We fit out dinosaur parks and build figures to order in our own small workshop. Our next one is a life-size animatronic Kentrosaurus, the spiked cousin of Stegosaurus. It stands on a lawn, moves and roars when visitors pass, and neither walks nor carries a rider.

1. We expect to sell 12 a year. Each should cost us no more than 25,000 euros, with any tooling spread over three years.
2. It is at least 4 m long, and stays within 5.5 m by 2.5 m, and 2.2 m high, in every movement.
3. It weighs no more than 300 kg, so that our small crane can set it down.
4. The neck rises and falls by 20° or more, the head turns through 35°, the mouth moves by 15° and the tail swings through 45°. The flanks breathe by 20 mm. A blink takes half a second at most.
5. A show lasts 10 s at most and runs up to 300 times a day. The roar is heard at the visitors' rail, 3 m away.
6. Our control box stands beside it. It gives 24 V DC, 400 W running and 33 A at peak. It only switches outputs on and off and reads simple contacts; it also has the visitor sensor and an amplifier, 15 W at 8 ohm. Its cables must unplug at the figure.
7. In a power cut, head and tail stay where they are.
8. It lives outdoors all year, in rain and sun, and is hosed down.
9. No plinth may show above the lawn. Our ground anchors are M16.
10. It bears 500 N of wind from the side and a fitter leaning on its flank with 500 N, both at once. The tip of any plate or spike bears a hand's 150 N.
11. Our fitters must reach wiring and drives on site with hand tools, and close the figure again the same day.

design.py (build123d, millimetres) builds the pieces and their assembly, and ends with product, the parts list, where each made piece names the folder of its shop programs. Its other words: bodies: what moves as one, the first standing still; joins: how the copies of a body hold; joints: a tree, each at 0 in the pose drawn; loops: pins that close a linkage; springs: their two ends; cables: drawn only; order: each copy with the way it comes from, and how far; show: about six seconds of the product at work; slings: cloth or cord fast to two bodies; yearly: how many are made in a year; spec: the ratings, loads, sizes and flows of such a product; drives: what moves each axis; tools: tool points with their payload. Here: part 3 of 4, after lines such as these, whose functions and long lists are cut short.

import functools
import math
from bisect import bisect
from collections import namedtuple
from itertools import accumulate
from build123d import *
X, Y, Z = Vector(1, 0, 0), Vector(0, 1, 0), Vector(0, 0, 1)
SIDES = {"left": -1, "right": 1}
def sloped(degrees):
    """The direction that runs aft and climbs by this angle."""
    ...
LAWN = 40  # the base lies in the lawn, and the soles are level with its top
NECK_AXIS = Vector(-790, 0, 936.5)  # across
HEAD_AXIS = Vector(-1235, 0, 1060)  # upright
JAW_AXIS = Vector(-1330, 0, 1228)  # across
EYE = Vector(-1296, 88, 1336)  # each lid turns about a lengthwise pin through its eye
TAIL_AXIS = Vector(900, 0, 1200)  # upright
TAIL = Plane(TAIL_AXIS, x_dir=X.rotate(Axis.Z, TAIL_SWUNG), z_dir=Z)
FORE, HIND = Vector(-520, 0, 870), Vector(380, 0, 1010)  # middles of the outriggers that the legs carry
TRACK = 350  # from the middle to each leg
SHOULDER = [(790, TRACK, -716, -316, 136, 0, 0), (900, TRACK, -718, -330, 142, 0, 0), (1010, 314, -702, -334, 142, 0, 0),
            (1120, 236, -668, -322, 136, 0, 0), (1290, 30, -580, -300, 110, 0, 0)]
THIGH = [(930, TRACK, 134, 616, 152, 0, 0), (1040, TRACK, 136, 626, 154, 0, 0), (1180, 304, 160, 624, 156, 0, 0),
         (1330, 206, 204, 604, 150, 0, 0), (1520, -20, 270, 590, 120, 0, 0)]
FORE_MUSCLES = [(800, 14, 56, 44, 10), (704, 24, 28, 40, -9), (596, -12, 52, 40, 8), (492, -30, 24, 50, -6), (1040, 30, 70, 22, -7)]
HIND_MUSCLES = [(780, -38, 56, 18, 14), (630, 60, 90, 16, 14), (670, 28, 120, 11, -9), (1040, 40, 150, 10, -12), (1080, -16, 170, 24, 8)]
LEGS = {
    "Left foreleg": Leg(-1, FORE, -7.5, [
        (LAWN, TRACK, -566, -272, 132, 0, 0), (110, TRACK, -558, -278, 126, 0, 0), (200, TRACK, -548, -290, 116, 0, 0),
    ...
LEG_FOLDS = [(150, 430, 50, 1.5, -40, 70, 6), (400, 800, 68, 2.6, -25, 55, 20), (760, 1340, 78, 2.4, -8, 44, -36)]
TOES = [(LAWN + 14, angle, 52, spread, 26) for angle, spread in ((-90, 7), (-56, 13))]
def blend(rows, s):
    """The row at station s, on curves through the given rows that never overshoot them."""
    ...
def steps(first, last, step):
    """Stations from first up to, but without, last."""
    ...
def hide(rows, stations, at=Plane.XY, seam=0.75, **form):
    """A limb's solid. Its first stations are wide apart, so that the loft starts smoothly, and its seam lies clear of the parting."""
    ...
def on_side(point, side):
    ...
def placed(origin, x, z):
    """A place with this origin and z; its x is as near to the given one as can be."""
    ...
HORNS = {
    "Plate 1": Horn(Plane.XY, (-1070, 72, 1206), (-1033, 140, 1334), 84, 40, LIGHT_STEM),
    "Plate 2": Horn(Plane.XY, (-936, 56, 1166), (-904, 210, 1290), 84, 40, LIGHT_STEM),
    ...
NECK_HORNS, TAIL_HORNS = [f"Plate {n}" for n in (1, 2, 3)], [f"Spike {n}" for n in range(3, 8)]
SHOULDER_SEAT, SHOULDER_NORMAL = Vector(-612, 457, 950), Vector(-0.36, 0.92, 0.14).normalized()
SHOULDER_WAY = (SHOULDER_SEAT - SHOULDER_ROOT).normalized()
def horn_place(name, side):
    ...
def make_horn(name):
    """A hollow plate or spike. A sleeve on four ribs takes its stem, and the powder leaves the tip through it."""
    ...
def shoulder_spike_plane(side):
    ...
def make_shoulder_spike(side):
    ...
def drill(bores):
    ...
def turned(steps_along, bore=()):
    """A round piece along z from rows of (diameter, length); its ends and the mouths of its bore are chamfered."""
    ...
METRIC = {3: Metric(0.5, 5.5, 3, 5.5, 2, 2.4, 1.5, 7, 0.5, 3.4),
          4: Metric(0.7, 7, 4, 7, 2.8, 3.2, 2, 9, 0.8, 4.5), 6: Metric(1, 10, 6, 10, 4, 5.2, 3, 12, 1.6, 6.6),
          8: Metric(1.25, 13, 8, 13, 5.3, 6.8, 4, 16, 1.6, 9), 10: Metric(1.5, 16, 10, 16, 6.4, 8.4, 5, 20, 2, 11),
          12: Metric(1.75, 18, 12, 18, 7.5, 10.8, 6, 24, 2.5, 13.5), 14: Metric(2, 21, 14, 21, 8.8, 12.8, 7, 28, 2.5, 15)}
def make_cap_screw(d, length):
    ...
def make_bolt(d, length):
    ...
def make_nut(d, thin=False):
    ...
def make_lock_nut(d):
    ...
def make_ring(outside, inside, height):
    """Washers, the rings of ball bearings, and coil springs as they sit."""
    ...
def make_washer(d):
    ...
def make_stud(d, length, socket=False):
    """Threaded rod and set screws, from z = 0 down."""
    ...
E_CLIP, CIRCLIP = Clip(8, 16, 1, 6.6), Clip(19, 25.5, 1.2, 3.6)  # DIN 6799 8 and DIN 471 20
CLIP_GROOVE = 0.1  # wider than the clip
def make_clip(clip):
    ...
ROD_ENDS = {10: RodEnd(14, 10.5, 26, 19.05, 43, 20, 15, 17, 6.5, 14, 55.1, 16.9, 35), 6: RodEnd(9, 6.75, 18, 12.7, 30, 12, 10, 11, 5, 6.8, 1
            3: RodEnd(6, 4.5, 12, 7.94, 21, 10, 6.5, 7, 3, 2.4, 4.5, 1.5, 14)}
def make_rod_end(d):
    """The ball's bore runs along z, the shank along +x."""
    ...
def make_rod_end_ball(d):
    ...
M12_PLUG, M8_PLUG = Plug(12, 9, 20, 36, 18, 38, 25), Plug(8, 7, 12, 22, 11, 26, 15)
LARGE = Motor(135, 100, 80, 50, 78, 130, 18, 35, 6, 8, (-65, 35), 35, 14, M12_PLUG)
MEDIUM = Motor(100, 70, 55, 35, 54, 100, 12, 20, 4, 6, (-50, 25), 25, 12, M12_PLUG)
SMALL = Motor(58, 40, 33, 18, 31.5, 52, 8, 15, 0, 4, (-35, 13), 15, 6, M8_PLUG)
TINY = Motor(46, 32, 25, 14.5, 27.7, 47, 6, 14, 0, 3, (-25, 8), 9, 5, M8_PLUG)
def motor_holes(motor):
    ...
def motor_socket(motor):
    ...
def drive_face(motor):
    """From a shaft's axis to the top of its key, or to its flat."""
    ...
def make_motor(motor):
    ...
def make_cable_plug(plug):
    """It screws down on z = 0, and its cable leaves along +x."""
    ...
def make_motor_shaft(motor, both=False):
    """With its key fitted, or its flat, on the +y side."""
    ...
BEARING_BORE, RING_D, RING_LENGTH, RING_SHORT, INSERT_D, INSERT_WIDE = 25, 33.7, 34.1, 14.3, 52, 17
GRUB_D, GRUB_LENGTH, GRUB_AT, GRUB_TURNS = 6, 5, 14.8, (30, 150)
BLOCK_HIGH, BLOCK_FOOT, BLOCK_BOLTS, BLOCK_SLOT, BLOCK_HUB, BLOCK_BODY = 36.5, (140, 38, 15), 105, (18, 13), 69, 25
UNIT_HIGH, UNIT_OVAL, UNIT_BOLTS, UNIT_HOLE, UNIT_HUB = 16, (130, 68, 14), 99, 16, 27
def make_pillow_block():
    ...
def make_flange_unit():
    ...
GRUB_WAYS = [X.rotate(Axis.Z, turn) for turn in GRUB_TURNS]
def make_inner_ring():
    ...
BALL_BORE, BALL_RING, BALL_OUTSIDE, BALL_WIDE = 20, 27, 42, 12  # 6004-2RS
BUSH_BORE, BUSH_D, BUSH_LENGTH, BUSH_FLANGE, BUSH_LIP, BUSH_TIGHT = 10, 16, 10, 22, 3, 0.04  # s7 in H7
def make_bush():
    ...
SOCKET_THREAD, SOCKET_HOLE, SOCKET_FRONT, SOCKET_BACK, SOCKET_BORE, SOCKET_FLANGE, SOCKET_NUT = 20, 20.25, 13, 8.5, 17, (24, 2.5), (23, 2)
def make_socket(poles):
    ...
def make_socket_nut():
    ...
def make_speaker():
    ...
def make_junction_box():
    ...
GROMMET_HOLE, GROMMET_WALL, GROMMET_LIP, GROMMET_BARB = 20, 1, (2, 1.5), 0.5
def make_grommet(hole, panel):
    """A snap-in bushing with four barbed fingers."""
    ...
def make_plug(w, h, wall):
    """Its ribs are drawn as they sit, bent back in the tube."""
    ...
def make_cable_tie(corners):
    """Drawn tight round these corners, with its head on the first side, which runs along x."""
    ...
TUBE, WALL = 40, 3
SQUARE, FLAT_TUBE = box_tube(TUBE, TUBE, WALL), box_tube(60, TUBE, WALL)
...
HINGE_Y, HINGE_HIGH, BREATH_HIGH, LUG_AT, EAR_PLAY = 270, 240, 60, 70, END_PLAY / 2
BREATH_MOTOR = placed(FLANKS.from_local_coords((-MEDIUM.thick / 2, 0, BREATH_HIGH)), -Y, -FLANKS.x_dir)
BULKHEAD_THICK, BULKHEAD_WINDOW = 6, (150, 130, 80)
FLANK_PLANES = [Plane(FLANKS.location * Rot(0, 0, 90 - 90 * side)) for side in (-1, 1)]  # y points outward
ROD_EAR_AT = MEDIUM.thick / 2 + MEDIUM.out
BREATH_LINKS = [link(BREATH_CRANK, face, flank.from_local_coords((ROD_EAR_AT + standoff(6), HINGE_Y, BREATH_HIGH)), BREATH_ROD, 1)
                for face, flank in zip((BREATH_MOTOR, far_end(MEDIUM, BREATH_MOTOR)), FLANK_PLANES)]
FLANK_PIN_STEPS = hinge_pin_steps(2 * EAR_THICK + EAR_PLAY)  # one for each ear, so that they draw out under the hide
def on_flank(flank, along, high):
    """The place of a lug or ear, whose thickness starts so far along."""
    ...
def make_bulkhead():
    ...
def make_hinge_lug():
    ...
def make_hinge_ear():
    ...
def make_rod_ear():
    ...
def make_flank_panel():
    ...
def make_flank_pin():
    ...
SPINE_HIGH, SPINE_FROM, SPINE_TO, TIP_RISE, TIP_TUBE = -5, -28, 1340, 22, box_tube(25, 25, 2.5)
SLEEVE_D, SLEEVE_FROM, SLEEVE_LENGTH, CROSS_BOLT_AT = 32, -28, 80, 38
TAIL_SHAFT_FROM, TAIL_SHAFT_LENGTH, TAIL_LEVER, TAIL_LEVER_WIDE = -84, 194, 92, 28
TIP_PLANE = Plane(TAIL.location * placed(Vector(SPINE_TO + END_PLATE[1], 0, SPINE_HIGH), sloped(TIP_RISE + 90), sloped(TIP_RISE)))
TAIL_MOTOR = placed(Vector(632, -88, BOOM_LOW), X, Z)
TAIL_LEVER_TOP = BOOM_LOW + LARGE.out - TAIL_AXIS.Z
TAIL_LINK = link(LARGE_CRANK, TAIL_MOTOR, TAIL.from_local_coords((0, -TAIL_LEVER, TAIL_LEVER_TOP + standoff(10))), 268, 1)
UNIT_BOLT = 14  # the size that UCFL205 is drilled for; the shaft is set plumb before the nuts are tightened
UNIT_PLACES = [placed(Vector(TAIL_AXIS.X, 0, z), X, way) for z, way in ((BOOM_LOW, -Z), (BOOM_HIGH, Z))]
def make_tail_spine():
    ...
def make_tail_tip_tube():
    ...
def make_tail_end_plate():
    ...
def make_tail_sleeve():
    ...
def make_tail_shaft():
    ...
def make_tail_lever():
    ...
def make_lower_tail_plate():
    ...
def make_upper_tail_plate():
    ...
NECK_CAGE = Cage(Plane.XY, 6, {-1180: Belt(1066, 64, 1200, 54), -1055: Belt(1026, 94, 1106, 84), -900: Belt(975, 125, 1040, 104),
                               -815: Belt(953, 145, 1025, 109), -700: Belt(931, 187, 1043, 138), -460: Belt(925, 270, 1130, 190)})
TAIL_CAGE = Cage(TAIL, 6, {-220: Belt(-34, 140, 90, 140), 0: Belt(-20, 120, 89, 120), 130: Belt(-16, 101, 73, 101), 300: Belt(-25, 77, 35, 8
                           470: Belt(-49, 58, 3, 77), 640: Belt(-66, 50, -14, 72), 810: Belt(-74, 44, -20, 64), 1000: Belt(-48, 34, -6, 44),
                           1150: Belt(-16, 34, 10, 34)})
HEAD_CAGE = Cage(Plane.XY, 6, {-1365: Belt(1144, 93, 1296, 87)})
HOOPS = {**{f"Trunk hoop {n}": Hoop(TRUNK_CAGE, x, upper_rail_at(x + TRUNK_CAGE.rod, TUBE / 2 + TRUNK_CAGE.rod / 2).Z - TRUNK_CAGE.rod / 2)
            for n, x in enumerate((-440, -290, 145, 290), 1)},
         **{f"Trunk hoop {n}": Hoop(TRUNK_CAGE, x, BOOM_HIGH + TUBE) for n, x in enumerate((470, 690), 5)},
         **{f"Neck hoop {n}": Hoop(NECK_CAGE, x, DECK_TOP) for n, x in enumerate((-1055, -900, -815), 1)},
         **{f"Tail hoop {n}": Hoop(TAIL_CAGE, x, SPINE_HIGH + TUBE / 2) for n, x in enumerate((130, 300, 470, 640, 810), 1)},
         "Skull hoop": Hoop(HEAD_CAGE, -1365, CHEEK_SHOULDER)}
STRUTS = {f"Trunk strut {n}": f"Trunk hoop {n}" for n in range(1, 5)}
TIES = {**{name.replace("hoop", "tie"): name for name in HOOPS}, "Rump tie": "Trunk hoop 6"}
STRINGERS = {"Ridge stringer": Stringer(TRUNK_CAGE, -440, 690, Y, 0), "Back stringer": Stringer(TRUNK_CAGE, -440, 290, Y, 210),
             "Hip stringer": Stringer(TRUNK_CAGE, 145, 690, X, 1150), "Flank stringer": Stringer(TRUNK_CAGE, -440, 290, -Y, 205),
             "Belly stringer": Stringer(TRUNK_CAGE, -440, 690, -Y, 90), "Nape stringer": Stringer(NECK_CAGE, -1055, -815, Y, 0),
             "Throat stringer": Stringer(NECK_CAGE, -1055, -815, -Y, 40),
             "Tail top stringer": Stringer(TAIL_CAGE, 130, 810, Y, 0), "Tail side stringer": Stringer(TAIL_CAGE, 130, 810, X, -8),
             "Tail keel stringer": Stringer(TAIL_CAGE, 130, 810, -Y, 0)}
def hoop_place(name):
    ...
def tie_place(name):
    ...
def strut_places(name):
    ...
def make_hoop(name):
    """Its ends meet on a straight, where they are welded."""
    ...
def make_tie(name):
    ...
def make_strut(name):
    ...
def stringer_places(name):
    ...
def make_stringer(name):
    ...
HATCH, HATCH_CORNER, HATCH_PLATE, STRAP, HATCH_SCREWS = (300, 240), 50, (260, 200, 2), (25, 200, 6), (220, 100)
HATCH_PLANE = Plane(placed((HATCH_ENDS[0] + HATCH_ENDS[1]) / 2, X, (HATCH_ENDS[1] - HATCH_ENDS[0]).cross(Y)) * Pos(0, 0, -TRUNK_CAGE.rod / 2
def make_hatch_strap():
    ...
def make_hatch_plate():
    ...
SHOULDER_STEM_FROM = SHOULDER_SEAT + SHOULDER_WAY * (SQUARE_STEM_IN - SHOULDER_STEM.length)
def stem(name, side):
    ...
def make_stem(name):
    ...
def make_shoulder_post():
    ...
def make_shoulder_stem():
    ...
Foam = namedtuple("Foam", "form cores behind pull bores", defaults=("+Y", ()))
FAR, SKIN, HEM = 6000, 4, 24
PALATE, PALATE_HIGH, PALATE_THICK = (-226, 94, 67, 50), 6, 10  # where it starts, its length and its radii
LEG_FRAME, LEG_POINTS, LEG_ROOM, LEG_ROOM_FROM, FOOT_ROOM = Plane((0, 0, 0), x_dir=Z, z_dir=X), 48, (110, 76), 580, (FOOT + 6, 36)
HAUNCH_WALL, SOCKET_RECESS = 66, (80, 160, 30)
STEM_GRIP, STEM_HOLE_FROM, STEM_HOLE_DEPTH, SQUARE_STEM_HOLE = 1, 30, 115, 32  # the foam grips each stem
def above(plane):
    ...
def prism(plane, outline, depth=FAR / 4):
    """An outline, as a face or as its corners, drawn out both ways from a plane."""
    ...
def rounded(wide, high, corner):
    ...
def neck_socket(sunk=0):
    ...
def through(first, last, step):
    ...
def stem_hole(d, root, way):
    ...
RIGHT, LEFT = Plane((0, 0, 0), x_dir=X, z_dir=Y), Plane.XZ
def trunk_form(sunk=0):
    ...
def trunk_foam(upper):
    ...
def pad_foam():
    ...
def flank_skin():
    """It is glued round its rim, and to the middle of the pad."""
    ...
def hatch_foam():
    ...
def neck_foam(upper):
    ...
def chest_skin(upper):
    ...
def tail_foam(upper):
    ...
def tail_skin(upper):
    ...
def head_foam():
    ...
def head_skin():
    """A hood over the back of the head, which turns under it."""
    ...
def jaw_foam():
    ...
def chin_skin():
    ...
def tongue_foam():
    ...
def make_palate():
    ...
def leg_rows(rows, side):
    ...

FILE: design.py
@functools.cache
def leg_form(name):
    leg = LEGS[name]
    stations = steps(leg.rows[-1][0], 1080, 36) + steps(1080, 150, 13) + through(150, LAWN, 16)
    muscles = FORE_MUSCLES if leg.outrigger is FORE else HIND_MUSCLES
    form = hide(leg_rows(leg.rows, leg.side), stations, LEG_FRAME, folds=LEG_FOLDS, swells=TOES + muscles, count=LEG_POINTS)
    return form.split(Plane.XY.offset(leg.outrigger.Z + OUTRIGGER["h"] / 2), Keep.BOTTOM)


def leg_foam(name, outer):
    leg = LEGS[name]
    way = leg.side if outer else -leg.side
    parting = Plane(Y * leg.side * TRACK, x_dir=X, z_dir=Y * way)
    _, front, back, *_ = blend(leg.rows, LEG_ROOM_FROM)
    floor = Vector((front + back) / 2, leg.side * TRACK, LEG_ROOM_FROM)
    hollow = Solid.extrude(Face(Wire([Edge.make_ellipse(*LEG_ROOM, Plane(floor))])), (leg.outrigger + Y * leg.side * TRACK - floor) * 1.3)
    post = Solid.make_cylinder(POST["d"] / 2, POSTS[name].length + 40, Plane(post_place(leg) * Rot(0, 0, 90)).offset(-10))
    foot = prism(Plane(foot_of(leg)), rounded(FOOT_ROOM[0], FOOT_ROOM[0], 12), FOOT_ROOM[1])
    form = leg_form(name).split(parting)
    cores = [hollow, post, foot]
    if name == SOCKET_LEG:
        middle = Vector(HIND.X, TRACK, sum(z for z, _ in SOCKETS.values()) / len(SOCKETS))
        cores[1] = prism(Plane(middle), rounded(SQUARE_POST["w"], SQUARE_POST["h"], SQUARE_POST["r"]))
        cores += [prism(Plane.XZ.shift_origin((middle.X, 0, middle.Z)).offset(-TRACK - SQUARE_POST["h"] / 2 - 99), rounded(*SOCKET_RECESS), 100)] * outer
    return Foam(form if outer else form - trunk_form(), cores + [trunk_form()] * outer, above(Plane(parting.origin, x_dir=X, z_dir=-parting.z_dir)), "+Y" if way > 0 else "-Y")


def haunch_foam(rows, muscles):
    """The top of a leg, which leans over the trunk and so has a parting of its own; it is the same in every stride."""
    low, high = rows[1][0], rows[-1][0]
    form = hide(leg_rows(rows, 1), through(low, high, 15), LEG_FRAME, folds=LEG_FOLDS, swells=muscles, count=LEG_POINTS)
    inner = [(z, out - HAUNCH_WALL, front + HAUNCH_WALL, back - HAUNCH_WALL, *rest) for z, out, front, back, *rest in rows]
    hollow = hide(leg_rows(inner, 1), through(low - 20, high - 120, 30), LEG_FRAME, count=16)
    behind = prism(Plane.YZ, [(-FAR / 4, 0), (TRACK, 0), *[(out, z) for z, out, *_ in rows[1:]], (-FAR / 4, FAR)])
    if rows is THIGH:
        return Foam(form.split(RIGHT), [trunk_form(), hollow], behind)
    return Foam(form.split(RIGHT), [trunk_form(), hollow, neck_socket()], behind, bores=[stem_hole(SQUARE_STEM_HOLE, SHOULDER_SEAT, SHOULDER_WAY)])


# Right-hand pieces; each has a left-hand twin. Whatever has stems is such a half, and goes on along them.
PAIRED = {"back": lambda: trunk_foam(True), "belly": lambda: trunk_foam(False), "flank pad": pad_foam, "head half": head_foam,
          "nape": lambda: neck_foam(True), "tail top": lambda: tail_foam(True), "flank skin": flank_skin, "head skin": head_skin,
          "shoulder": lambda: haunch_foam(SHOULDER, FORE_MUSCLES), "thigh": lambda: haunch_foam(THIGH, HIND_MUSCLES)}
SINGLE = {"Dewlap": lambda: neck_foam(False), "Tail underside": lambda: tail_foam(False), "Jaw": jaw_foam, "Tongue": tongue_foam, "Hatch plug": hatch_foam,
          "Upper chest skin": lambda: chest_skin(True), "Lower chest skin": lambda: chest_skin(False), "Chin skin": chin_skin,
          "Upper tail skin": lambda: tail_skin(True), "Lower tail skin": lambda: tail_skin(False),
          **{f"{name} {half}": functools.partial(leg_foam, name, half == "outside") for name in LEGS for half in ("inside", "outside")}}


@functools.cache
def make_foam(name):
    foam = (SINGLE.get(name) or PAIRED[name])()
    with BuildPart() as piece:
        add(foam.form)
        for core in foam.cores:
            add(core, mode=Mode.SUBTRACT)
        drill(foam.bores)
    return piece.part


def make_left_foam(name):
    return mirror(make_foam(name), about=Plane.XZ)


# ================================================================ where the pieces stand
BOTH = (-1, 1)  # copy 1 is the left one
Drive = namedtuple("Drive", "motor place links")
DRIVES = {"Neck": Drive(LARGE, NECK_MOTOR, [NECK_LINK]), "Tail": Drive(LARGE, TAIL_MOTOR, [TAIL_LINK]), "Head": Drive(MEDIUM, HEAD_MOTOR, [HEAD_LINK]),
          "Jaw": Drive(SMALL, JAW_MOTOR, [JAW_LINK]), "Breathing": Drive(MEDIUM, BREATH_MOTOR, BREATH_LINKS), "Lid": Drive(TINY, LID_MOTOR, LID_LINKS)}
MOTOR_PLATES = {"Neck": BRACKET, "Tail": BRACKET, "Head": DECK_THICK, "Jaw": CHEEK_THICK, "Breathing": BULKHEAD_THICK, "Lid": LID_PLATE[2]}
LINKS = {pin: [rod for drive in DRIVES.values() for rod in drive.links if rod.crank.pin == pin] for pin in ROD_ENDS}
TURNED_RODS, ROD_D, ROD_THREADED = ("Head", "Breathing"), 8, 18  # stouter than their threads, so that a push on snout or flank doesn't buckle them
BALANCE_SPRINGS = [placed(SPRING_FROM + Y * y, Z, SPRING_WAY) for y in SPRINGS_Y]
SOCKET_PLACES = {name: placed(Vector(HIND.X, TRACK + SQUARE_POST["h"] / 2 - WALL, z), X, Y) for name, (z, _) in SOCKETS.items()}
PLUG_ARMS = {"Neck": RAILS.z_dir, "Tail": Y, "Head": Y, "Jaw": X, "Breathing": RAILS.z_dir, "Lid": X}
BLOCK_PLACES = [Pos(NECK_AXIS.X, side * ARM_Y, FORE_TOP) for side in BOTH]
BLOCK_BOLTS_AT = [at * Pos(k * BLOCK_BOLTS / 2, 0, BLOCK_FOOT[2]) for at in BLOCK_PLACES for k in BOTH]
UNIT_BOLTS_AT = [at * Pos(k * UNIT_BOLTS / 2, 0, 0) for at in UNIT_PLACES for k in BOTH]
INNER_RINGS = [*[placed(NECK_AXIS + Y * side * ARM_Y, X * -side, Y * side) for side in BOTH], *[at * Pos(0, 0, UNIT_HIGH) for at in UNIT_PLACES]]
HEAD_BEARINGS = [Pos(HEAD_AXIS.X, 0, z) for z in (SKULL_FLOOR, SKULL_FLOOR + HOUSING_LENGTH - BALL_WIDE)]
CROSS_BOLT = TAIL.location * placed(Z * CROSS_BOLT_AT, X, Y)
JAW_PIN = placed(JAW_AXIS - Y * length_of(JAW_PIN_STEPS) / 2, X, Y)
FLANK_PINS = [on_flank(flank, k * (LUG_AT - EAR_PLAY / 2) - length_of(FLANK_PIN_STEPS) / 2, HINGE_HIGH) for flank in FLANK_PLANES for k in BOTH]
E_CLIPS = [at * Pos(0, 0, length_of(rows[:k]) + CLIP_GROOVE / 2) for at, rows in [(JAW_PIN, JAW_PIN_STEPS), *[(at, FLANK_PIN_STEPS) for at in FLANK_PINS]] for k in (1, 3)]
HATCH_SCREWS_AT = [HATCH_PLANE.location * at * Rot(180, 0, 0) for at in GridLocations(*HATCH_SCREWS, 2, 2).local_locations]


def across(centre, bar):
    return placed(centre - Y * bar.length / 2, X, Y)


def shaft_place(name):
    face = DRIVES[name].links[0].face
    return placed(DRIVES[name].place.position, face.x_dir, face.z_dir)


def plug_place(name):
    motor = Plane(DRIVES[name].place)
    return placed(motor.from_local_coords(motor_socket(DRIVES[name].motor)), PLUG_ARMS[name], -motor.x_dir)


def crank_places(*names):
    return [rod.face.offset(-rod.crank.thick).location for name in names for rod in DRIVES[name].links]


def set_screws(*names):
    return [rod.face.location * placed(Vector(0, drive_face(rod.crank.motor) + rod.crank.grub_length, -rod.crank.thick / 2), X, Y)
            for name in names for rod in DRIVES[name].links]


def motor_screws(*names):
    return [DRIVES[name].place * Pos(at + Z * MOTOR_PLATES[name]) for name in names for at in motor_holes(DRIVES[name].motor)]


def rod_ends(pin):
    """Two for each rod: at its crank, then at its lever."""
    return [at for rod in LINKS[pin] for at in (placed(rod.crank_ball, rod.lever_ball - rod.crank_ball, rod.face.z_dir),
                                                placed(rod.lever_ball, rod.crank_ball - rod.lever_ball, rod.lever_way))]


def spacer_nuts(pin):
    return [at * Pos(0, 0, -standoff(pin)) for at in rod_ends(pin)]


def pin_screws(pin):
    return [at * Pos(0, 0, ROD_ENDS[pin].wide / 2) for at in rod_ends(pin)]


def jam_nuts(pin):
    return [at * placed(X * ROD_ENDS[pin].reach, Y, X) for at in rod_ends(pin)]


def stud_length(name):
    rod = DRIVES[name].links[0]
    size = ROD_ENDS[rod.crank.pin]
    return 5 * round((rod.length - 2 * size.reach + 1.5 * size.thread) / 5)


def rod_steps(name):
    end = (DRIVES[name].links[0].crank.pin, ROD_THREADED)
    return [end, (ROD_D, stud_length(name) - 2 * ROD_THREADED), end]


def make_rod(name):
    return turned(rod_steps(name)) if name in TURNED_RODS else make_stud(DRIVES[name].links[0].crank.pin, stud_length(name))


def rod_places(name):
    origin = Pos(0, 0, (-1 if name in TURNED_RODS else 1) * stud_length(name) / 2)
    return [placed((rod.crank_ball + rod.lever_ball) / 2, rod.face.z_dir, rod.lever_ball - rod.crank_ball) * origin for rod in DRIVES[name].links]


def each_at(places, piece):
    return [at * piece for at in places]


def horn_places(name):
    return [horn_place(name, side) for side in BOTH]


def stem_places(name):
    return [stem(name, side)[1] for side in BOTH]


if __name__ == "__main__":
    assembly = Compound(children=[
        *each_at([placed(Vector(BASE_FROM, side * TRACK, LAWN / 2), Y, X) for side in BOTH], make_base_rail()),  # Base rail
        *each_at([across(Vector(x, 0, LAWN / 2), BASE_CROSS) for x in BASE_CROSS_AT], make_base_cross()),  # Base cross
        *each_at([placed(Vector(x, side * ANCHOR_Y, 0), way, Z) for x, way in ((BASE_FROM, -X), (BASE_TO, X)) for side in BOTH], make_anchor_lug()),  # Anchor lug
        *each_at([Pos(foot_of(leg)) for leg in LEGS.values()], make_base_plate()),  # Base plate
        *each_at([Pos(foot_of(leg) + Z * FOOT_THICK) for leg in LEGS.values()], make_foot_plate()),  # Foot plate
        *each_at([placed(Vector(x, side * TRACK, LAWN / 2), Y, way) for x, way in ((BASE_FROM, -X), (BASE_TO, X)) for side in BOTH], make_plug(FLAT_TUBE["w"], FLAT_TUBE["h"], WALL)),  # Rail plug
        SOCKET_PLACES["Power"] * make_socket(SOCKETS["Power"][1]),  # Power socket
        SOCKET_PLACES["Power"] * Pos(0, 0, WALL) * make_socket_nut(),  # Power socket nut
        SOCKET_PLACES["Motor"] * make_socket(SOCKETS["Motor"][1]),  # Motor socket
        SOCKET_PLACES["Motor"] * Pos(0, 0, WALL) * make_socket_nut(),  # Motor socket nut
        SOCKET_PLACES["Signal"] * make_socket(SOCKETS["Signal"][1]),  # Signal socket
        SOCKET_PLACES["Signal"] * Pos(0, 0, WALL) * make_socket_nut(),  # Signal socket nut
        post_place(LEGS["Left foreleg"]) * make_post("Left foreleg"),  # Left foreleg post
        post_place(LEGS["Right foreleg"]) * make_post("Right foreleg"),  # Right foreleg post
        post_place(LEGS["Left hind leg"]) * make_post("Left hind leg"),  # Left hind leg post
        post_place(LEGS["Right hind leg"]) * make_post("Right hind leg"),  # Right hind leg post
        *each_at([Pos(at + Z * 2 * FOOT_THICK) for at in FOOT_BOLTS_AT], make_bolt(12, 40)),  # Foot bolt
        *each_at([placed(at, X, -Z) for at in FOOT_BOLTS_AT], make_washer(12)),  # Foot washer
        *each_at([placed(at - Z * METRIC[12].washer, X, -Z) for at in FOOT_BOLTS_AT], make_lock_nut(12)),  # Foot nut
        across(FORE, OUTRIGGER_BAR) * make_fore_outrigger(),  # Fore outrigger
        across(HIND, OUTRIGGER_BAR) * make_hind_outrigger(),  # Hind outrigger
        *each_at([Pos(HIND.X, y, HIND_TOP) for y in GROMMETS_AT], make_grommet(GROMMET_HOLE, WALL)),  # Grommet
        Pos(HIND.X, TRACK, HIND_TOP - OUTRIGGER["h"] + WALL) * make_grommet(CABLE_WAY, WALL),  # Leg grommet
        *each_at([Pos(FORE.X, side * RAIL_Y, FORE_TOP) for side in BOTH], make_fore_upright()),  # Fore upright
        *each_at([Pos(HIND.X, side * RAIL_Y, HIND_TOP) for side in BOTH], make_hind_upright()),  # Hind upright

        *each_at([across(Vector(x, 0, z + TUBE / 2), TOP_CROSS) for x, z in ((FORE.X, FORE_TOP + FORE_UPRIGHT.length), (HIND.X, BOOM_HIGH))], make_top_cross()),  # Top cross
        across(Vector(HIND.X, 0, BOOM_LOW - TUBE / 2), MIDDLE_CROSS) * make_middle_cross(),  # Middle cross
        *each_at([placed(on_rails(0, side * RAIL_Y, 0), Z, RAILS.x_dir) for side in BOTH], make_lower_rail()),  # Lower rail
        *each_at([placed(upper_rail_at(FORE.X + TUBE / 2) + Y * side * RAIL_Y, Z, RAILS.x_dir) for side in BOTH], make_upper_rail()),  # Upper rail
        *each_at([placed(Vector(HIND.X + TUBE / 2, 0, z), Y, X) for z in (BOOM_LOW - TUBE / 2, BOOM_HIGH + TUBE / 2)], make_boom()),  # Boom
        placed(Vector(BOOM_TO - TUBE / 2 - 5, 0, BOOM_LOW + BRACKET), Y, Z) * make_boom_strut(),  # Boom strut
        Pos(TAIL_AXIS.X, 0, BOOM_LOW) * make_lower_tail_plate(),  # Lower tail plate
        Pos(TAIL_AXIS.X, 0, BOOM_HIGH - BRACKET) * make_upper_tail_plate(),  # Upper tail plate
        *each_at([placed(Vector(ARM_TO, side * ARM_Y, FORE_TOP - ARM_SECTION["h"] / 2), -Y, -X) for side in BOTH], make_neck_arm()),  # Neck arm
        across(on_rails(SPRING_ANCHOR_AT, 0, 0), SPRING_ANCHOR) * make_spring_anchor(),  # Spring anchor
        NECK_MOTOR * make_neck_motor_plate(),  # Neck motor plate
        BREATH_MOTOR * make_bulkhead(),  # Bulkhead
        *each_at([on_flank(flank, x, HINGE_HIGH) for flank in FLANK_PLANES for x in (-LUG_AT - EAR_THICK, LUG_AT)], make_hinge_lug()),  # Hinge lug
        SERVICE_PLANE.location * make_service_plate(),  # Service plate
        SPEAKER_PLACE * make_speaker(),  # Speaker
        *each_at(SPEAKER_SCREWS, make_cap_screw(4, 5)),  # Speaker screw
        BOX_PLACE * make_junction_box(),  # Junction box
        *each_at(BOX_SCREWS_AT, make_cap_screw(4, 8)),  # Box screw
        *each_at([HATCH_PLANE.location * Pos(k * HATCH_SCREWS[0] / 2, 0, HATCH_PLATE[2]) for k in BOTH], make_hatch_strap()),  # Hatch strap
        HATCH_PLANE.location * make_hatch_plate(),  # Hatch plate
        *each_at(HATCH_SCREWS_AT, make_cap_screw(6, 8)),  # Hatch screw
        *each_at([placed(on_rails(x, side * RAIL_Y, RAIL_GAP), Y, RAILS.x_dir) for x in RAIL_TIES_AT for side in BOTH], make_cable_tie(RAIL_TIE)),  # Rail cable tie
        *each_at(BLOCK_PLACES, make_pillow_block()),  # Pillow block
        *each_at(INNER_RINGS[:2], make_inner_ring()),  # Pillow block ring
        *each_at(BLOCK_BOLTS_AT, make_washer(10)),  # Block washer
        *each_at([at * Pos(0, 0, METRIC[10].washer) for at in BLOCK_BOLTS_AT], make_bolt(10, 30)),  # Block bolt
        *each_at([at * placed(Z * GRUB_AT + way * (SHAFT_D / 2 + GRUB_LENGTH), Z, way) for at in INNER_RINGS for way in GRUB_WAYS], make_stud(GRUB_D, GRUB_LENGTH, True)),  # Ring screw
        Pos(NECK_AXIS.X, 0, NECK_POST_FROM) * make_neck_post(),  # Neck post
        placed(Vector(NOSE_FROM, 0, NOSE_TOP - TUBE / 2), Y, X) * make_nose_tube(),  # Nose tube
        placed(NECK_AXIS - Y * NECK_SHAFT / 2, X, Y) * make_neck_shaft(),  # Neck shaft
        *each_at([placed(NECK_AXIS + Y * side * TUBE / 2, sloped(NECK_LEVER_ANGLE), Y * side) for side in BOTH], make_neck_lever()),  # Neck lever
        placed(SPRING_PIN_AT + Y * (TUBE / 2 + LEVER_THICK), X, -Y) * make_spring_pin(),  # Spring pin
        placed(SPRING_PIN_AT + Y * (TUBE / 2 + LEVER_THICK - SPRING_PIN.length), X, -Y) * make_washer(10),  # Spring keeper
        *each_at(BALANCE_SPRINGS, make_balance_spring()),  # Balance spring
        Pos(0, 0, NOSE_TOP) * make_deck(),  # Deck
        *each_at([placed(Vector(x, DECK_EDGE, NOSE_TOP), Y, X) for x in DECK_TIES_AT], make_cable_tie(DECK_TIE)),  # Deck cable tie
        Pos(HEAD_AXIS - Z * TUBE) * make_head_pin(),  # Head pin
        *each_at(HEAD_BEARINGS, make_ring(BALL_RING, BALL_BORE, BALL_WIDE)),  # Head bearing inner ring
        *each_at(HEAD_BEARINGS, make_ring(BALL_OUTSIDE, BALL_RING + 0.1, BALL_WIDE)),  # Head bearing outer ring
        Pos(HEAD_AXIS.X, 0, SKULL_FLOOR + BALL_WIDE) * make_head_spacer(),  # Head spacer
        Pos(HEAD_AXIS.X, 0, SKULL_FLOOR + HOUSING_LENGTH) * make_clip(CIRCLIP),  # Head circlip
        Pos(HEAD_AXIS.X, 0, SKULL_FLOOR) * make_head_housing(),  # Head housing
        *each_at([Pos(at + Vector(HEAD_AXIS.X, 0, SKULL_TOP + HOUSING_LIP)) for at in HOUSING_SCREWS], make_cap_screw(6, 16)),  # Housing screw
        Pos(HEAD_AXIS.X, 0, SKULL_FLOOR) * make_skull_plate(),  # Skull plate
        placed(JAW_AXIS - Y * CHEEK_Y, X, -Y) * make_left_cheek(),  # Left cheek
        placed(JAW_AXIS + Y * CHEEK_OUT, X, -Y) * make_right_cheek(),  # Right cheek
        LID_MOTOR * make_lid_motor_plate(),  # Lid motor plate
        UPPER_LIP.offset(BOW_HIGH).location * make_snout_bow(),  # Snout bow
        JAW_PIN * make_jaw_pin(),  # Jaw pin
        *each_at(E_CLIPS, make_clip(E_CLIP)),  # E-clip
        placed(JAW_AXIS - Y * HUB_LENGTH / 2, X, Y) * make_jaw_hub(),  # Jaw hub
        *each_at([placed(JAW_AXIS + Y * side * (HUB_LENGTH / 2 + BUSH_LIP), X, -Y * side) for side in BOTH], make_bush()),  # Jaw bush
        placed(JAW_AXIS + Y * (JAW_LEVER_Y - JAW_LEVER_THICK), JAW_LEVER_WAY, Y) * make_jaw_lever(),  # Jaw lever
        LOOP.location * make_jaw_loop(),  # Jaw loop
        *each_at(EYE_PLACES, make_eye()),  # Eye
        *each_at(EYE_PLACES, make_lid()),  # Lid
        *each_at([at * placed(X * k * LID_HALF, Y, -X * k) for at in EYE_PLACES for k in BOTH], make_dowel()),  # Lid dowel
        *each_at([at * placed(LID_TIP + X * LID_HALF, Y, X) for at in EYE_PLACES], make_insert()),  # Lid insert
        *each_at([placed(flank.from_local_coords((0, PAD_BACK, WINDOW_HIGH)), flank.x_dir, -flank.y_dir) for flank in FLANK_PLANES], make_flank_panel()),  # Flank panel
        *each_at([on_flank(flank, x, HINGE_HIGH) for flank in FLANK_PLANES for x in (EAR_PLAY - LUG_AT, LUG_AT - EAR_PLAY - EAR_THICK)], make_hinge_ear()),  # Hinge ear
        *each_at([on_flank(flank, ROD_EAR_AT - EAR_THICK, BREATH_HIGH) for flank in FLANK_PLANES], make_rod_ear()),  # Rod ear
        *each_at(FLANK_PINS, make_flank_pin()),  # Flank pin
        *each_at(UNIT_PLACES, make_flange_unit()),  # Flange unit
        *each_at(INNER_RINGS[2:], make_inner_ring()),  # Flange unit ring
        *each_at([at * placed(-Z * BRACKET, X, -Z) for at in UNIT_BOLTS_AT], make_bolt(UNIT_BOLT, 45)),  # Unit bolt
        *each_at([at * Pos(0, 0, UNIT_OVAL[2]) for at in UNIT_BOLTS_AT], make_washer(UNIT_BOLT)),  # Unit washer
        *each_at([at * Pos(0, 0, UNIT_OVAL[2] + METRIC[UNIT_BOLT].washer) for at in UNIT_BOLTS_AT], make_lock_nut(UNIT_BOLT)),  # Unit nut
        TAIL.location * placed(Vector(SPINE_FROM, 0, SPINE_HIGH), Y, X) * make_tail_spine(),  # Tail spine
        TAIL.offset(SLEEVE_FROM).location * make_tail_sleeve(),  # Tail sleeve
        TAIL.offset(TAIL_SHAFT_FROM).location * make_tail_shaft(),  # Tail shaft
        CROSS_BOLT * Pos(0, 0, SLEEVE_D / 2) * make_cap_screw(8, 45),  # Cross bolt
        CROSS_BOLT * placed(-Z * SLEEVE_D / 2, X, -Z) * make_lock_nut(8),  # Cross bolt nut
        TAIL.location * placed(Z * (TAIL_LEVER_TOP - LEVER_THICK), -Y, Z) * make_tail_lever(),  # Tail lever
        TAIL.location * placed(Vector(SPINE_TO, 0, SPINE_HIGH), Y, X) * make_tail_end_plate(),  # Tail end plate
        TIP_PLANE.location * make_tail_tip_tube(),  # Tail tip tube
        DRIVES["Neck"].place * make_motor(LARGE),  # Neck motor
        shaft_place("Neck") * make_motor_shaft(LARGE),  # Neck motor shaft
        *each_at(motor_screws("Neck"), make_cap_screw(8, 20)),  # Neck motor screw
        plug_place("Neck") * make_cable_plug(LARGE.plug),  # Neck plug
        *each_at(crank_places("Neck"), make_crank(LARGE_CRANK)),  # Neck crank
        *each_at(set_screws("Neck"), make_stud(LARGE_CRANK.grub, LARGE_CRANK.grub_length, True)),  # Neck set screw
        *each_at(rod_places("Neck"), make_rod("Neck")),  # Neck rod
        DRIVES["Tail"].place * make_motor(LARGE),  # Tail motor
        shaft_place("Tail") * make_motor_shaft(LARGE),  # Tail motor shaft
        *each_at(motor_screws("Tail"), make_cap_screw(8, 20)),  # Tail motor screw
        plug_place("Tail") * make_cable_plug(LARGE.plug),  # Tail plug
        *each_at(crank_places("Tail"), make_crank(LARGE_CRANK)),  # Tail crank
        *each_at(set_screws("Tail"), make_stud(LARGE_CRANK.grub, LARGE_CRANK.grub_length, True)),  # Tail set screw
        *each_at(rod_places("Tail"), make_rod("Tail")),  # Tail rod
        DRIVES["Head"].place * make_motor(MEDIUM),  # Head motor
        shaft_place("Head") * make_motor_shaft(MEDIUM),  # Head motor shaft
        *each_at(motor_screws("Head"), make_cap_screw(6, 16)),  # Head motor screw
        plug_place("Head") * make_cable_plug(MEDIUM.plug),  # Head plug
        *each_at(crank_places("Head"), make_crank(HEAD_CRANK)),  # Head crank
        *each_at(set_screws("Head"), make_stud(HEAD_CRANK.grub, HEAD_CRANK.grub_length, True)),  # Head set screw
        *each_at(rod_places("Head"), make_rod("Head")),  # Head rod
        DRIVES["Jaw"].place * make_motor(SMALL),  # Jaw motor
        shaft_place("Jaw") * make_motor_shaft(SMALL),  # Jaw motor shaft
        *each_at(motor_screws("Jaw"), make_cap_screw(4, 8)),  # Jaw motor screw
        plug_place("Jaw") * make_cable_plug(SMALL.plug),  # Jaw plug
        *each_at(crank_places("Jaw"), make_crank(JAW_CRANK)),  # Jaw crank
        *each_at(set_screws("Jaw"), make_stud(JAW_CRANK.grub, JAW_CRANK.grub_length, True)),  # Jaw set screw
        *each_at(rod_places("Jaw"), make_rod("Jaw")),  # Jaw rod
        DRIVES["Breathing"].place * make_motor(MEDIUM),  # Breathing motor
        shaft_place("Breathing") * make_motor_shaft(MEDIUM, True),  # Breathing motor shaft
        *each_at(motor_screws("Breathing"), make_cap_screw(6, 16)),  # Breathing motor screw
        plug_place("Breathing") * make_cable_plug(MEDIUM.plug),  # Breathing plug
        *each_at(crank_places("Breathing"), make_crank(BREATH_CRANK)),  # Breathing crank
        *each_at(set_screws("Breathing"), make_stud(BREATH_CRANK.grub, BREATH_CRANK.grub_length, True)),  # Breathing set screw
        *each_at(rod_places("Breathing"), make_rod("Breathing")),  # Breathing rod
        DRIVES["Lid"].place * make_motor(TINY),  # Lid motor
        shaft_place("Lid") * make_motor_shaft(TINY, True),  # Lid motor shaft
        *each_at(motor_screws("Lid"), make_cap_screw(3, 6)),  # Lid motor screw
        plug_place("Lid") * make_cable_plug(TINY.plug),  # Lid plug
        *each_at(crank_places("Lid"), make_crank(LID_CRANK)),  # Lid crank
        *each_at(set_screws("Lid"), make_stud(LID_CRANK.grub, LID_CRANK.grub_length, True)),  # Lid set screw
        *each_at(rod_places("Lid"), make_rod("Lid")),  # Lid rod
        *each_at(rod_ends(10), make_rod_end(10)),  # Rod end M10
        *each_at(rod_ends(10), make_rod_end_ball(10)),  # Rod end ball M10
        *each_at(jam_nuts(10), make_nut(10, True)),  # Jam nut M10
        *each_at(spacer_nuts(10), make_nut(10)),  # Spacer nut M10
        *each_at(pin_screws(10), make_cap_screw(10, ROD_ENDS[10].pin_length)),  # Pin screw M10
        *each_at(rod_ends(6), make_rod_end(6)),  # Rod end M6
        *each_at(rod_ends(6), make_rod_end_ball(6)),  # Rod end ball M6
        *each_at(jam_nuts(6), make_nut(6, True)),  # Jam nut M6
        *each_at(spacer_nuts(6), make_nut(6)),  # Spacer nut M6
        *each_at(pin_screws(6), make_cap_screw(6, ROD_ENDS[6].pin_length)),  # Pin screw M6
        *each_at(rod_ends(3), make_rod_end(3)),  # Rod end M3
        *each_at(rod_ends(3), make_rod_end_ball(3)),  # Rod end ball M3
        *each_at(jam_nuts(3), make_nut(3, True)),  # Jam nut M3
        *each_at(spacer_nuts(3), make_nut(3)),  # Spacer nut M3
        *each_at(pin_screws(3), make_cap_screw(3, ROD_ENDS[3].pin_length)),  # Pin screw M3
        hoop_place("Trunk hoop 1") * make_hoop("Trunk hoop 1"),  # Trunk hoop 1
        tie_place("Trunk tie 1") * make_tie("Trunk tie 1"),  # Trunk tie 1
        hoop_place("Trunk hoop 2") * make_hoop("Trunk hoop 2"),  # Trunk hoop 2
        tie_place("Trunk tie 2") * make_tie("Trunk tie 2"),  # Trunk tie 2
        hoop_place("Trunk hoop 3") * make_hoop("Trunk hoop 3"),  # Trunk hoop 3
        tie_place("Trunk tie 3") * make_tie("Trunk tie 3"),  # Trunk tie 3
        hoop_place("Trunk hoop 4") * make_hoop("Trunk hoop 4"),  # Trunk hoop 4
        tie_place("Trunk tie 4") * make_tie("Trunk tie 4"),  # Trunk tie 4
        hoop_place("Trunk hoop 5") * make_hoop("Trunk hoop 5"),  # Trunk hoop 5
        tie_place("Trunk tie 5") * make_tie("Trunk tie 5"),  # Trunk tie 5
        hoop_place("Trunk hoop 6") * make_hoop("Trunk hoop 6"),  # Trunk hoop 6
        tie_place("Trunk tie 6") * make_tie("Trunk tie 6"),  # Trunk tie 6
        tie_place("Rump tie") * make_tie("Rump tie"),  # Rump tie
        *each_at(strut_places("Trunk strut 1"), make_strut("Trunk strut 1")),  # Trunk strut 1
        *each_at(strut_places("Trunk strut 2"), make_strut("Trunk strut 2")),  # Trunk strut 2
        *each_at(strut_places("Trunk strut 3"), make_strut("Trunk strut 3")),  # Trunk strut 3
        *each_at(strut_places("Trunk strut 4"), make_strut("Trunk strut 4")),  # Trunk strut 4
        hoop_place("Neck hoop 1") * make_hoop("Neck hoop 1"),  # Neck hoop 1
        tie_place("Neck tie 1") * make_tie("Neck tie 1"),  # Neck tie 1
        hoop_place("Neck hoop 2") * make_hoop("Neck hoop 2"),  # Neck hoop 2
        tie_place("Neck tie 2") * make_tie("Neck tie 2"),  # Neck tie 2
        hoop_place("Neck hoop 3") * make_hoop("Neck hoop 3"),  # Neck hoop 3
        tie_place("Neck tie 3") * make_tie("Neck tie 3"),  # Neck tie 3
        hoop_place("Tail hoop 1") * make_hoop("Tail hoop 1"),  # Tail hoop 1
        tie_place("Tail tie 1") * make_tie("Tail tie 1"),  # Tail tie 1
        hoop_place("Tail hoop 2") * make_hoop("Tail hoop 2"),  # Tail hoop 2
        tie_place("Tail tie 2") * make_tie("Tail tie 2"),  # Tail tie 2
        hoop_place("Tail hoop 3") * make_hoop("Tail hoop 3"),  # Tail hoop 3
        tie_place("Tail tie 3") * make_tie("Tail tie 3"),  # Tail tie 3
        hoop_place("Tail hoop 4") * make_hoop("Tail hoop 4"),  # Tail hoop 4
        tie_place("Tail tie 4") * make_tie("Tail tie 4"),  # Tail tie 4
        hoop_place("Tail hoop 5") * make_hoop("Tail hoop 5"),  # Tail hoop 5
        tie_place("Tail tie 5") * make_tie("Tail tie 5"),  # Tail tie 5
        hoop_place("Skull hoop") * make_hoop("Skull hoop"),  # Skull hoop
        tie_place("Skull tie") * make_tie("Skull tie"),  # Skull tie
        *each_at(stringer_places("Ridge stringer"), make_stringer("Ridge stringer")),  # Ridge stringer
        *each_at(stringer_places("Back stringer"), make_stringer("Back stringer")),  # Back stringer
        *each_at(stringer_places("Hip stringer"), make_stringer("Hip stringer")),  # Hip stringer
        *each_at(stringer_places("Flank stringer"), make_stringer("Flank stringer")),  # Flank stringer
        *each_at(stringer_places("Belly stringer"), make_stringer("Belly stringer")),  # Belly stringer
        *each_at(stringer_places("Nape stringer"), make_stringer("Nape stringer")),  # Nape stringer
        *each_at(stringer_places("Throat stringer"), make_stringer("Throat stringer")),  # Throat stringer
        *each_at(stringer_places("Tail top stringer"), make_stringer("Tail top stringer")),  # Tail top stringer
        *each_at(stringer_places("Tail side stringer"), make_stringer("Tail side stringer")),  # Tail side stringer
        *each_at(stringer_places("Tail keel stringer"), make_stringer("Tail keel stringer")),  # Tail keel stringer
        *each_at(stem_places("Plate 1"), make_stem("Plate 1")),  # Plate 1 stem
        *each_at(stem_places("Plate 2"), make_stem("Plate 2")),  # Plate 2 stem
        *each_at(stem_places("Plate 3"), make_stem("Plate 3")),  # Plate 3 stem
        *each_at(stem_places("Plate 4"), make_stem("Plate 4")),  # Plate 4 stem
        *each_at(stem_places("Plate 5"), make_stem("Plate 5")),  # Plate 5 stem
        *each_at(stem_places("Plate 6"), make_stem("Plate 6")),  # Plate 6 stem
        *each_at(stem_places("Spike 1"), make_stem("Spike 1")),  # Spike 1 stem
        *each_at(stem_places("Spike 2"), make_stem("Spike 2")),  # Spike 2 stem
        *each_at(stem_places("Spike 3"), make_stem("Spike 3")),  # Spike 3 stem
        *each_at(stem_places("Spike 4"), make_stem("Spike 4")),  # Spike 4 stem
        *each_at(stem_places("Spike 5"), make_stem("Spike 5")),  # Spike 5 stem
        *each_at(stem_places("Spike 6"), make_stem("Spike 6")),  # Spike 6 stem
        *each_at(stem_places("Spike 7"), make_stem("Spike 7")),  # Spike 7 stem
        *each_at([Pos(FORE.X, side * TRACK, FORE_TOP) for side in BOTH], make_shoulder_post()),  # Shoulder post
        *each_at([placed(on_side(SHOULDER_STEM_FROM, side), Z, on_side(SHOULDER_WAY, side)) for side in BOTH], make_shoulder_stem()),  # Shoulder stem
        *each_at(horn_places("Plate 1"), make_horn("Plate 1")),  # Plate 1
        *each_at(horn_places("Plate 2"), make_horn("Plate 2")),  # Plate 2
        *each_at(horn_places("Plate 3"), make_horn("Plate 3")),  # Plate 3
        *each_at(horn_places("Plate 4"), make_horn("Plate 4")),  # Plate 4
        *each_at(horn_places("Plate 5"), make_horn("Plate 5")),  # Plate 5
        *each_at(horn_places("Plate 6"), make_horn("Plate 6")),  # Plate 6
        *each_at(horn_places("Spike 1"), make_horn("Spike 1")),  # Spike 1
        *each_at(horn_places("Spike 2"), make_horn("Spike 2")),  # Spike 2
        *each_at(horn_places("Spike 3"), make_horn("Spike 3")),  # Spike 3
        *each_at(horn_places("Spike 4"), make_horn("Spike 4")),  # Spike 4
        *each_at(horn_places("Spike 5"), make_horn("Spike 5")),  # Spike 5
        *each_at(horn_places("Spike 6"), make_horn("Spike 6")),  # Spike 6
        *each_at(horn_places("Spike 7"), make_horn("Spike 7")),  # Spike 7
        shoulder_spike_plane(-1).location * make_shoulder_spike(-1),  # Left shoulder spike
        shoulder_spike_plane(1).location * make_shoulder_spike(1),  # Right shoulder spike
        Location() * make_left_foam("back"),  # Left back
        Location() * make_foam("back"),  # Right back
        Location() * make_left_foam("belly"),  # Left belly
        Location() * make_foam("belly"),  # Right belly
        Location() * make_left_foam("flank pad"),  # Left flank pad
        Location() * make_foam("flank pad"),  # Right flank pad
        Location() * make_left_foam("head half"),  # Left head half
        Location() * make_foam("head half"),  # Right head half
        Location() * make_left_foam("shoulder"),  # Left shoulder
        Location() * make_foam("shoulder"),  # Right shoulder
        Location() * make_left_foam("thigh"),  # Left thigh
        Location() * make_foam("thigh"),  # Right thigh
        Location() * make_left_foam("nape"),  # Left nape
        Location() * make_foam("nape"),  # Right nape
        Location() * make_foam("Dewlap"),  # Dewlap
        TAIL.location * make_left_foam("tail top"),  # Left tail top
        TAIL.location * make_foam("tail top"),  # Right tail top
        TAIL.location * make_foam("Tail underside"),  # Tail underside
        Location() * make_left_foam("head skin"),  # Left head skin
        Location() * make_foam("head skin"),  # Right head skin
        Location() * make_foam("Upper chest skin"),  # Upper chest skin
        Location() * make_foam("Lower chest skin"),  # Lower chest skin
        Location() * make_left_foam("flank skin"),  # Left flank skin
        Location() * make_foam("flank skin"),  # Right flank skin
        TAIL.location * make_foam("Upper tail skin"),  # Upper tail skin
        TAIL.location * make_foam("Lower tail skin"),  # Lower tail skin
        LOWER_LIP.location * make_foam("Chin skin"),  # Chin skin
        Location() * make_foam("Left foreleg inside"),  # Left foreleg inside
        Location() * make_foam("Left foreleg outside"),  # Left foreleg outside
        Location() * make_foam("Right foreleg inside"),  # Right foreleg inside
        Location() * make_foam("Right foreleg outside"),  # Right foreleg outside
        Location() * make_foam("Left hind leg inside"),  # Left hind leg inside
        Location() * make_foam("Left hind leg outside"),  # Left hind leg outside
        Location() * make_foam("Right hind leg inside"),  # Right hind leg inside
        Location() * make_foam("Right hind leg outside"),  # Right hind leg outside
        LOOP.location * make_foam("Jaw"),  # Jaw
        LOOP.location * make_foam("Tongue"),  # Tongue
        UPPER_LIP.offset(PALATE_HIGH).location * make_palate(),  # Palate
        HATCH_PLANE.location * make_foam("Hatch plug"),  # Hatch plug
    ])


# ================================================================ the product
def copies(name, count=2, first=1):
    return [f"{name}-{n}" for n in range(first, first + count)]


def ones(*names):
    return [f"{name}-1" for name in names]


def pairs(*names):
    return [copy for name in names for copy in copies(name)]


def twins(*names):
    return [f"{side} {name}-1" for name in names for side in ("Left", "Right")]


def listed(vector):
    return [round(v, 4) for v in vector]


def made(names, material, finish):
    return {name: {"folder": name.lower().replace(" ", "_"), "material": material, "finish": finish} for name in names}


def bought(name, material, finish, grams, threads=()):
    return {"bought": name, "material": material, "finish": finish, "grams": grams, **({"threads": list(threads)} if threads else {})}


def thread(d, start, end, male=False, pitch=None):
    return {"male": male, "d": d, "pitch": pitch or METRIC[d].pitch, "from": listed(start), "to": listed(end)}


def ties_of(cage):
    return ones(*[name for name, hoop in TIES.items() if HOOPS[hoop].cage is cage])


def stringer_copies(name):
    return copies(name, len(stringer_places(name)))


def cage_copies(cage):
    return ones(*[name for name, hoop in HOOPS.items() if hoop.cage is cage]) + ties_of(cage) + stringers_of(cage)


def stringers_of(cage):
    return [copy for name, stringer in STRINGERS.items() if stringer.cage is cage for copy in stringer_copies(name)]


def link_copy(kind, name, k, end):
    """The copy of a rod end's piece on a drive's rod k, at its crank (end 0) or at its lever (end 1)."""
    rod = DRIVES[name].links[k]
    return f"{kind} M{rod.crank.pin}-{2 * [other is rod for other in LINKS[rod.crank.pin]].index(True) + end + 1}"


def pin_copies(name, k, end):
    return [link_copy(kind, name, k, end) for kind in ("Rod end ball", "Spacer nut", "Pin screw")]


GREEN, OLIVE, OCHRE, TAN, RED, HORN = "#465f48 rubber", "#505a40 rubber", "#b88f48 rubber", "#86694a rubber", "#a23c34 rubber", "#cf9440 paint"
STEEL, STRONG_STEEL = "mild steel S235", "structural steel S355"
STRONG = ["Head pin", "Left cheek", "Right cheek", "Snout bow", "Jaw lever", "Jaw loop", "Tail lever", "Tail spine", "Tail tip tube",
          *[f"{name} stem" for name in (*HORNS, "Shoulder")]]
BASE = ["Base rail", "Base cross", "Anchor lug", "Base plate"]
WELDED = [*BASE, "Foot plate", *[f"{name} post" for name in (*LEGS, "Shoulder")], "Fore outrigger", "Hind outrigger",
          "Fore upright", "Hind upright", "Top cross", "Middle cross", "Lower rail", "Upper rail", "Boom", "Boom strut", "Lower tail plate",
          "Upper tail plate", "Neck arm", "Spring anchor", "Neck motor plate", "Bulkhead", "Hinge lug", "Service plate", "Hatch strap", "Neck post",
          "Nose tube", "Neck shaft", "Neck lever", "Spring pin", "Deck", "Skull plate", "Lid motor plate", "Jaw hub", "Flank panel", "Hinge ear", "Rod ear",
          "Tail sleeve", "Tail end plate", *HOOPS, *TIES, *STRUTS, *STRINGERS, *STRONG]
# Gear motors: watts, turns a minute, rated and peak N m, the shaft, the plug, and the grams of case and shaft.
# The tail's clutch slips at 65 N on the tip or in a wind of 24 m/s, and lets the tail swing to where its crank stands at dead centre.
# The clutches of head and jaw slip before their gearboxes see the 20 and 3.6 N m that they bear.
Rating = namedtuple("Rating", "watts rpm rated peak shaft plug grams shaft_grams")
MOTORS = {"Neck": Rating(120, 10, 30, 60, "shaft 18 mm with key", "M12 T, 4 pins, 12 A", 4300, 230),
          "Tail": Rating(120, 7.5, 40, 60, "shaft 18 mm with key, slip clutch in the worm wheel set to 60 N m", "M12 T, 4 pins, 12 A", 4300, 230),
          "Head": Rating(50, 12, 10, 15, "shaft 12 mm with key, slip clutch in the worm wheel set to 15 N m", "M12 A, 4 pins, 4 A", 1500, 65),
          "Breathing": Rating(40, 12, 10, 20, "two 12 mm shafts with keys", "M12 A, 4 pins, 4 A", 1500, 85),
          "Jaw": Rating(15, 30, 1.8, 3, "58 x 40, shaft 8 mm, slip clutch in the worm wheel set to 3 N m", "M8 A, 4 pins, 3 A", 390, 19),
          "Lid": Rating(12, 150, 0.28, 0.56, "46 x 32, two 6 mm shafts", "M8 B, 5 pins, 3 A", 185, 12)}
MOTOR_SCREWS = {LARGE: "M8x20", MEDIUM: "M6x16", SMALL: "M4x8", TINY: "M3x6"}
BLOCK_NAME, UNIT_NAME = "UCP205 pillow block bearing, 25 bore, 14 kN", "UCFL205 two-bolt flange bearing, 25 bore, 14 kN"
RING_THREADS = [thread(GRUB_D, Z * GRUB_AT + way * RING_D / 2, Z * GRUB_AT + way * BEARING_BORE / 2) for way in GRUB_WAYS]

pieces = {
    **made([*WELDED, "Hatch plate"], STEEL, "black paint"), **made(STRONG, STRONG_STEEL, "black paint"), **made(BASE, STEEL, "zinc steel"),
    **made(["Head housing", "Head spacer"], STEEL, "zinc steel"), **made(["Head crank", "Jaw crank", "Breathing crank", "Lid crank"], STRONG_STEEL, "zinc steel"),
    **{f"{name} crank": {"folder": "large_crank", "material": STRONG_STEEL, "finish": "zinc steel"} for name in ("Neck", "Tail")},
    **made(["Tail shaft", "Jaw pin", "Flank pin", *[f"{name} rod" for name in TURNED_RODS]], "steel C45", "zinc steel"),
    **made(["Balance spring"], "spring steel", "zinc steel"),
    **made([*HORNS, "Left shoulder spike", "Right shoulder spike"], "PA12", HORN),
    **made(["Eye"], "PA12", "#d8c020 paint"), **made(["Lid"], "PA12", "#2f4236 paint"),
    **made([f"{side} {name}" for side in ("Left", "Right") for name in ("back", "flank pad", "flank skin", "shoulder", "thigh", "nape", "tail top")], "foam", GREEN),
    **made(["Upper chest skin", "Upper tail skin"], "foam", GREEN),
    **made(["Left belly", "Right belly", "Dewlap", "Tail underside", "Hatch plug", "Lower chest skin", "Lower tail skin"], "foam", OCHRE),
    **made([f"{name} {half}" for name in LEGS for half in ("inside", "outside")], "foam", OCHRE),
    **made(["Left head half", "Right head half", "Left head skin", "Right head skin"], "foam", OLIVE), **made(["Jaw", "Chin skin"], "foam", TAN),
    **made(["Tongue", "Palate"], "foam", RED),
    **{name: {"bought": size} for name, size in {
        "Foot bolt": "ISO4017 M12x40", "Foot washer": "ISO7089 M12", "Foot nut": "ISO7040 M12", "Unit bolt": "ISO4017 M14x45", "Unit washer": "ISO7089 M14",
        "Unit nut": "ISO7040 M14", "Block bolt": "ISO4017 M10x30", "Block washer": "ISO7089 M10", "Spring keeper": "ISO7089 M10",
        "Ring screw": "ISO4026 M6x5", "Cross bolt": "ISO4762 M8x45",
        "Cross bolt nut": "ISO7040 M8", "Housing screw": "ISO4762 M6x16", "Hatch screw": "ISO4762 M6x8", "Speaker screw": "ISO4762 M4x5",
        "Box screw": "ISO4762 M4x8", "E-clip": "DIN6799 8", "Lid dowel": "ISO2338 4x16", "Lid insert": "INSERT M3x5"}.items()},
    **{f"Head bearing {name} ring": bought("sealed ball bearing 6004-2RS, 20 x 42 x 12, 9.4 kN", "bearing steel 100Cr6", "bright steel", grams)
       for name, grams in (("inner", 22), ("outer", 47))},
    "Pillow block": bought(BLOCK_NAME, "cast iron", "green paint", 715), "Pillow block ring": bought(BLOCK_NAME, "bearing steel 100Cr6", "bright steel", 86, RING_THREADS),
    "Flange unit": bought(UNIT_NAME, "cast iron", "green paint", 535), "Flange unit ring": bought(UNIT_NAME, "bearing steel 100Cr6", "bright steel", 86, RING_THREADS),
    "Head circlip": bought("circlip for a 20 shaft, DIN 471", "spring steel", "blackened steel", 1.3),
    "Jaw bush": bought("oil-soaked bronze bush with flange, 10 x 16 x 10", "sintered bronze", "bronze", 12),
    "Rail plug": bought("ribbed tube end plug for tube 60 x 40 x 3", "polyethylene", "black plastic", 14),
    **{name: {**bought(f"snap-in cable bushing for a {hole} hole in a {WALL} mm wall", "PA6", "black plastic", grams), "flexible": True}
       for name, hole, grams in (("Grommet", GROMMET_HOLE, 0.7), ("Leg grommet", CABLE_WAY, 1.5))},

    "Rail cable tie": bought("outdoor cable tie, 4.8 wide, cut off at 170", "PA6", "black plastic", 1.4), "Deck cable tie": bought("outdoor cable tie, 4.8 wide, cut off at 50", "PA6", "black plastic", 0.6),
    "Speaker": bought("weatherproof loudspeaker, 4 inch, 8 ohm, 15 W", "zinc steel", "black paint", 272),
    "Junction box": bought("junction box 160 x 80 x 72, IP66, with ten cable glands and 28 terminals for 2.5 mm2, 24 A", "PC", "grey plastic", 420)}
for (word, (_, poles)), amps in zip(SOCKETS.items(), (10, 5, 3)):
    label = f"sealed round panel socket M20 x 1 with nut, potted, IP68, {poles} pins, {amps} A a pin"
    pieces |= {f"{word} socket": bought(label, "zinc alloy, nickel plated", "nickel", 19, [thread(SOCKET_THREAD, Vector(), Z * SOCKET_FRONT, True, 1)]),
               f"{word} socket nut": bought(label, "brass, nickel plated", "nickel", 2.4, [thread(SOCKET_THREAD, Vector(), Z * SOCKET_NUT[1], False, 1)])}
for name, rating in MOTORS.items():
    motor, crank = DRIVES[name].motor, DRIVES[name].links[0].crank
    label = f"worm gear motor 24 V {rating.watts} W, {rating.rpm} rpm, {rating.rated} N m, self-locking, {rating.shaft}, park switch, IP65"
    plug, socket = motor.plug, motor_socket(motor)
    threads = [*[thread(motor.screw, at, at - Z * motor.tapped) for at in motor_holes(motor)], thread(plug.thread, socket, socket - X * plug.socket, True, 1)]
    pieces |= {f"{name} motor": bought(label, "aluminium A380", "grey paint", rating.grams, threads),
               f"{name} motor shaft": bought(label, "steel C45", "bright steel", rating.shaft_grams), f"{name} motor screw": {"bought": f"ISO4762 {MOTOR_SCREWS[motor]}"},
               f"{name} plug": bought(f"angled cable plug {rating.plug}, IP67", "PA6", "black plastic", 30 if plug is M12_PLUG else 8,
                                      [thread(plug.thread, Vector(), Z * (plug.socket + 1), False, 1)]),
               f"{name} set screw": {"bought": f"ISO4026 M{crank.grub}x{crank.grub_length}"}}
    pieces.setdefault(f"{name} rod", {"bought": f"ROD M{crank.pin}x{stud_length(name)}"})
for d, size in ROD_ENDS.items():
    label = f"rod end bearing SI{d}T/K, female M{d}, {size.kilonewtons} kN"
    pieces |= {f"Rod end M{d}": bought(label, "zinc steel", "zinc steel", size.grams, [thread(d, X * size.reach, X * (size.reach - size.thread))]),
               f"Rod end ball M{d}": bought(label, "bearing steel", "chrome", size.ball_grams), f"Jam nut M{d}": {"bought": f"ISO4035 M{d}"},
               f"Spacer nut M{d}": {"bought": f"ISO4032 M{d}"}, f"Pin screw M{d}": {"bought": f"ISO4762 M{d}x{size.pin_length}"}}

# ---------------------------------------------------------------- what moves as one
def stems_of(horns):
    return pairs(*[f"{name} stem" for name in horns])


def motor_copies(name):
    return [*ones(f"{name} motor", f"{name} plug"), *copies(f"{name} motor screw", 4)]


CHEST_SKINS, TAIL_SKINS = (ones(f"Upper {name} skin", f"Lower {name} skin") for name in ("chest", "tail"))
bodies = {
    "frame": [],
    "neck": [*ones("Neck post", "Nose tube", "Neck shaft", "Spring pin", "Spring keeper", "Deck", "Head pin", "Head spacer", "Head circlip"), *copies("Ring screw", 4),
             *pairs("Neck lever", "Pillow block ring", "Head bearing inner ring", "Deck cable tie", *NECK_HORNS), *stems_of(NECK_HORNS), *cage_copies(NECK_CAGE),
             *motor_copies("Head"), *twins("nape"), "Dewlap-1", *CHEST_SKINS, *pin_copies("Neck", 0, 1)],
    "head": [*ones("Skull plate", "Head housing", "Lid motor plate", "Snout bow", "Jaw pin", "Palate", "Chin skin"), *twins("cheek"), *pairs("Head bearing outer ring", "E-clip", "Eye"),
             *copies("Housing screw", 4), *copies("Lid dowel", 4), *cage_copies(HEAD_CAGE), *motor_copies("Jaw"), *motor_copies("Lid"),
             *twins("head half", "head skin"), *pin_copies("Head", 0, 1)],
    "jaw": [*ones("Jaw hub", "Jaw lever", "Jaw loop", "Jaw", "Tongue"), *copies("Jaw bush"), *pin_copies("Jaw", 0, 1)],
    **{f"{side} lid": [f"Lid-{k + 1}", f"Lid insert-{k + 1}", *pin_copies("Lid", k, 1)] for k, side in enumerate(SIDES)},
    **{f"{side} flank": [f"Flank panel-{k + 1}", f"Rod ear-{k + 1}", *copies("Hinge ear", 2, 2 * k + 1), twins("flank pad")[k], *pin_copies("Breathing", k, 1)]
       for k, side in enumerate(SIDES)},
    "tail": [*ones("Tail spine", "Tail sleeve", "Tail shaft", "Cross bolt", "Cross bolt nut", "Tail lever", "Tail end plate", "Tail tip tube", "Tail underside"),
             *twins("tail top"), *TAIL_SKINS,
             *pairs("Flange unit ring", *TAIL_HORNS), *copies("Ring screw", 4, 5), *stems_of(TAIL_HORNS), *cage_copies(TAIL_CAGE), *pin_copies("Tail", 0, 1)]}


def hinge(name, on, moves, at, axis):
    return {"name": name, "type": "hinge", "on": on, "moves": moves, "at": listed(at), "axis": listed(axis)}


# Each motor turns its crank round and round, and throw and lever set the travel: neck 26 degrees, head 41, jaw 21, lids 65, flanks 8, tail 52.
joints = [hinge("neck lift", "frame", "neck", NECK_AXIS, Y), hinge("head turn", "neck", "head", HEAD_AXIS + Z * TUBE, Z), hinge("jaw", "head", "jaw", JAW_AXIS, Y),
          hinge("blink", "head", "left lid", on_side(EYE, -1), X), hinge("right lid", "head", "right lid", EYE, -X),
          hinge("breathing", "frame", "left flank", FLANK_PLANES[0].from_local_coords((0, HINGE_Y, HINGE_HIGH)), FLANK_PLANES[0].x_dir),
          hinge("right flank", "frame", "right flank", FLANK_PLANES[1].from_local_coords((0, HINGE_Y, HINGE_HIGH)), FLANK_PLANES[1].x_dir),
          hinge("tail swing", "frame", "tail", TAIL_AXIS, Z)]
# Each drive: the body that carries its motor, and the bodies that it moves. Without power the worms hold them.
AXES = {"Neck": ("frame", ["neck"]), "Head": ("neck", ["head"]), "Jaw": ("head", ["jaw"]), "Lid": ("head", ["left lid", "right lid"]),
        "Breathing": ("frame", ["left flank", "right flank"]), "Tail": ("frame", ["tail"])}
loops, drives = [], []
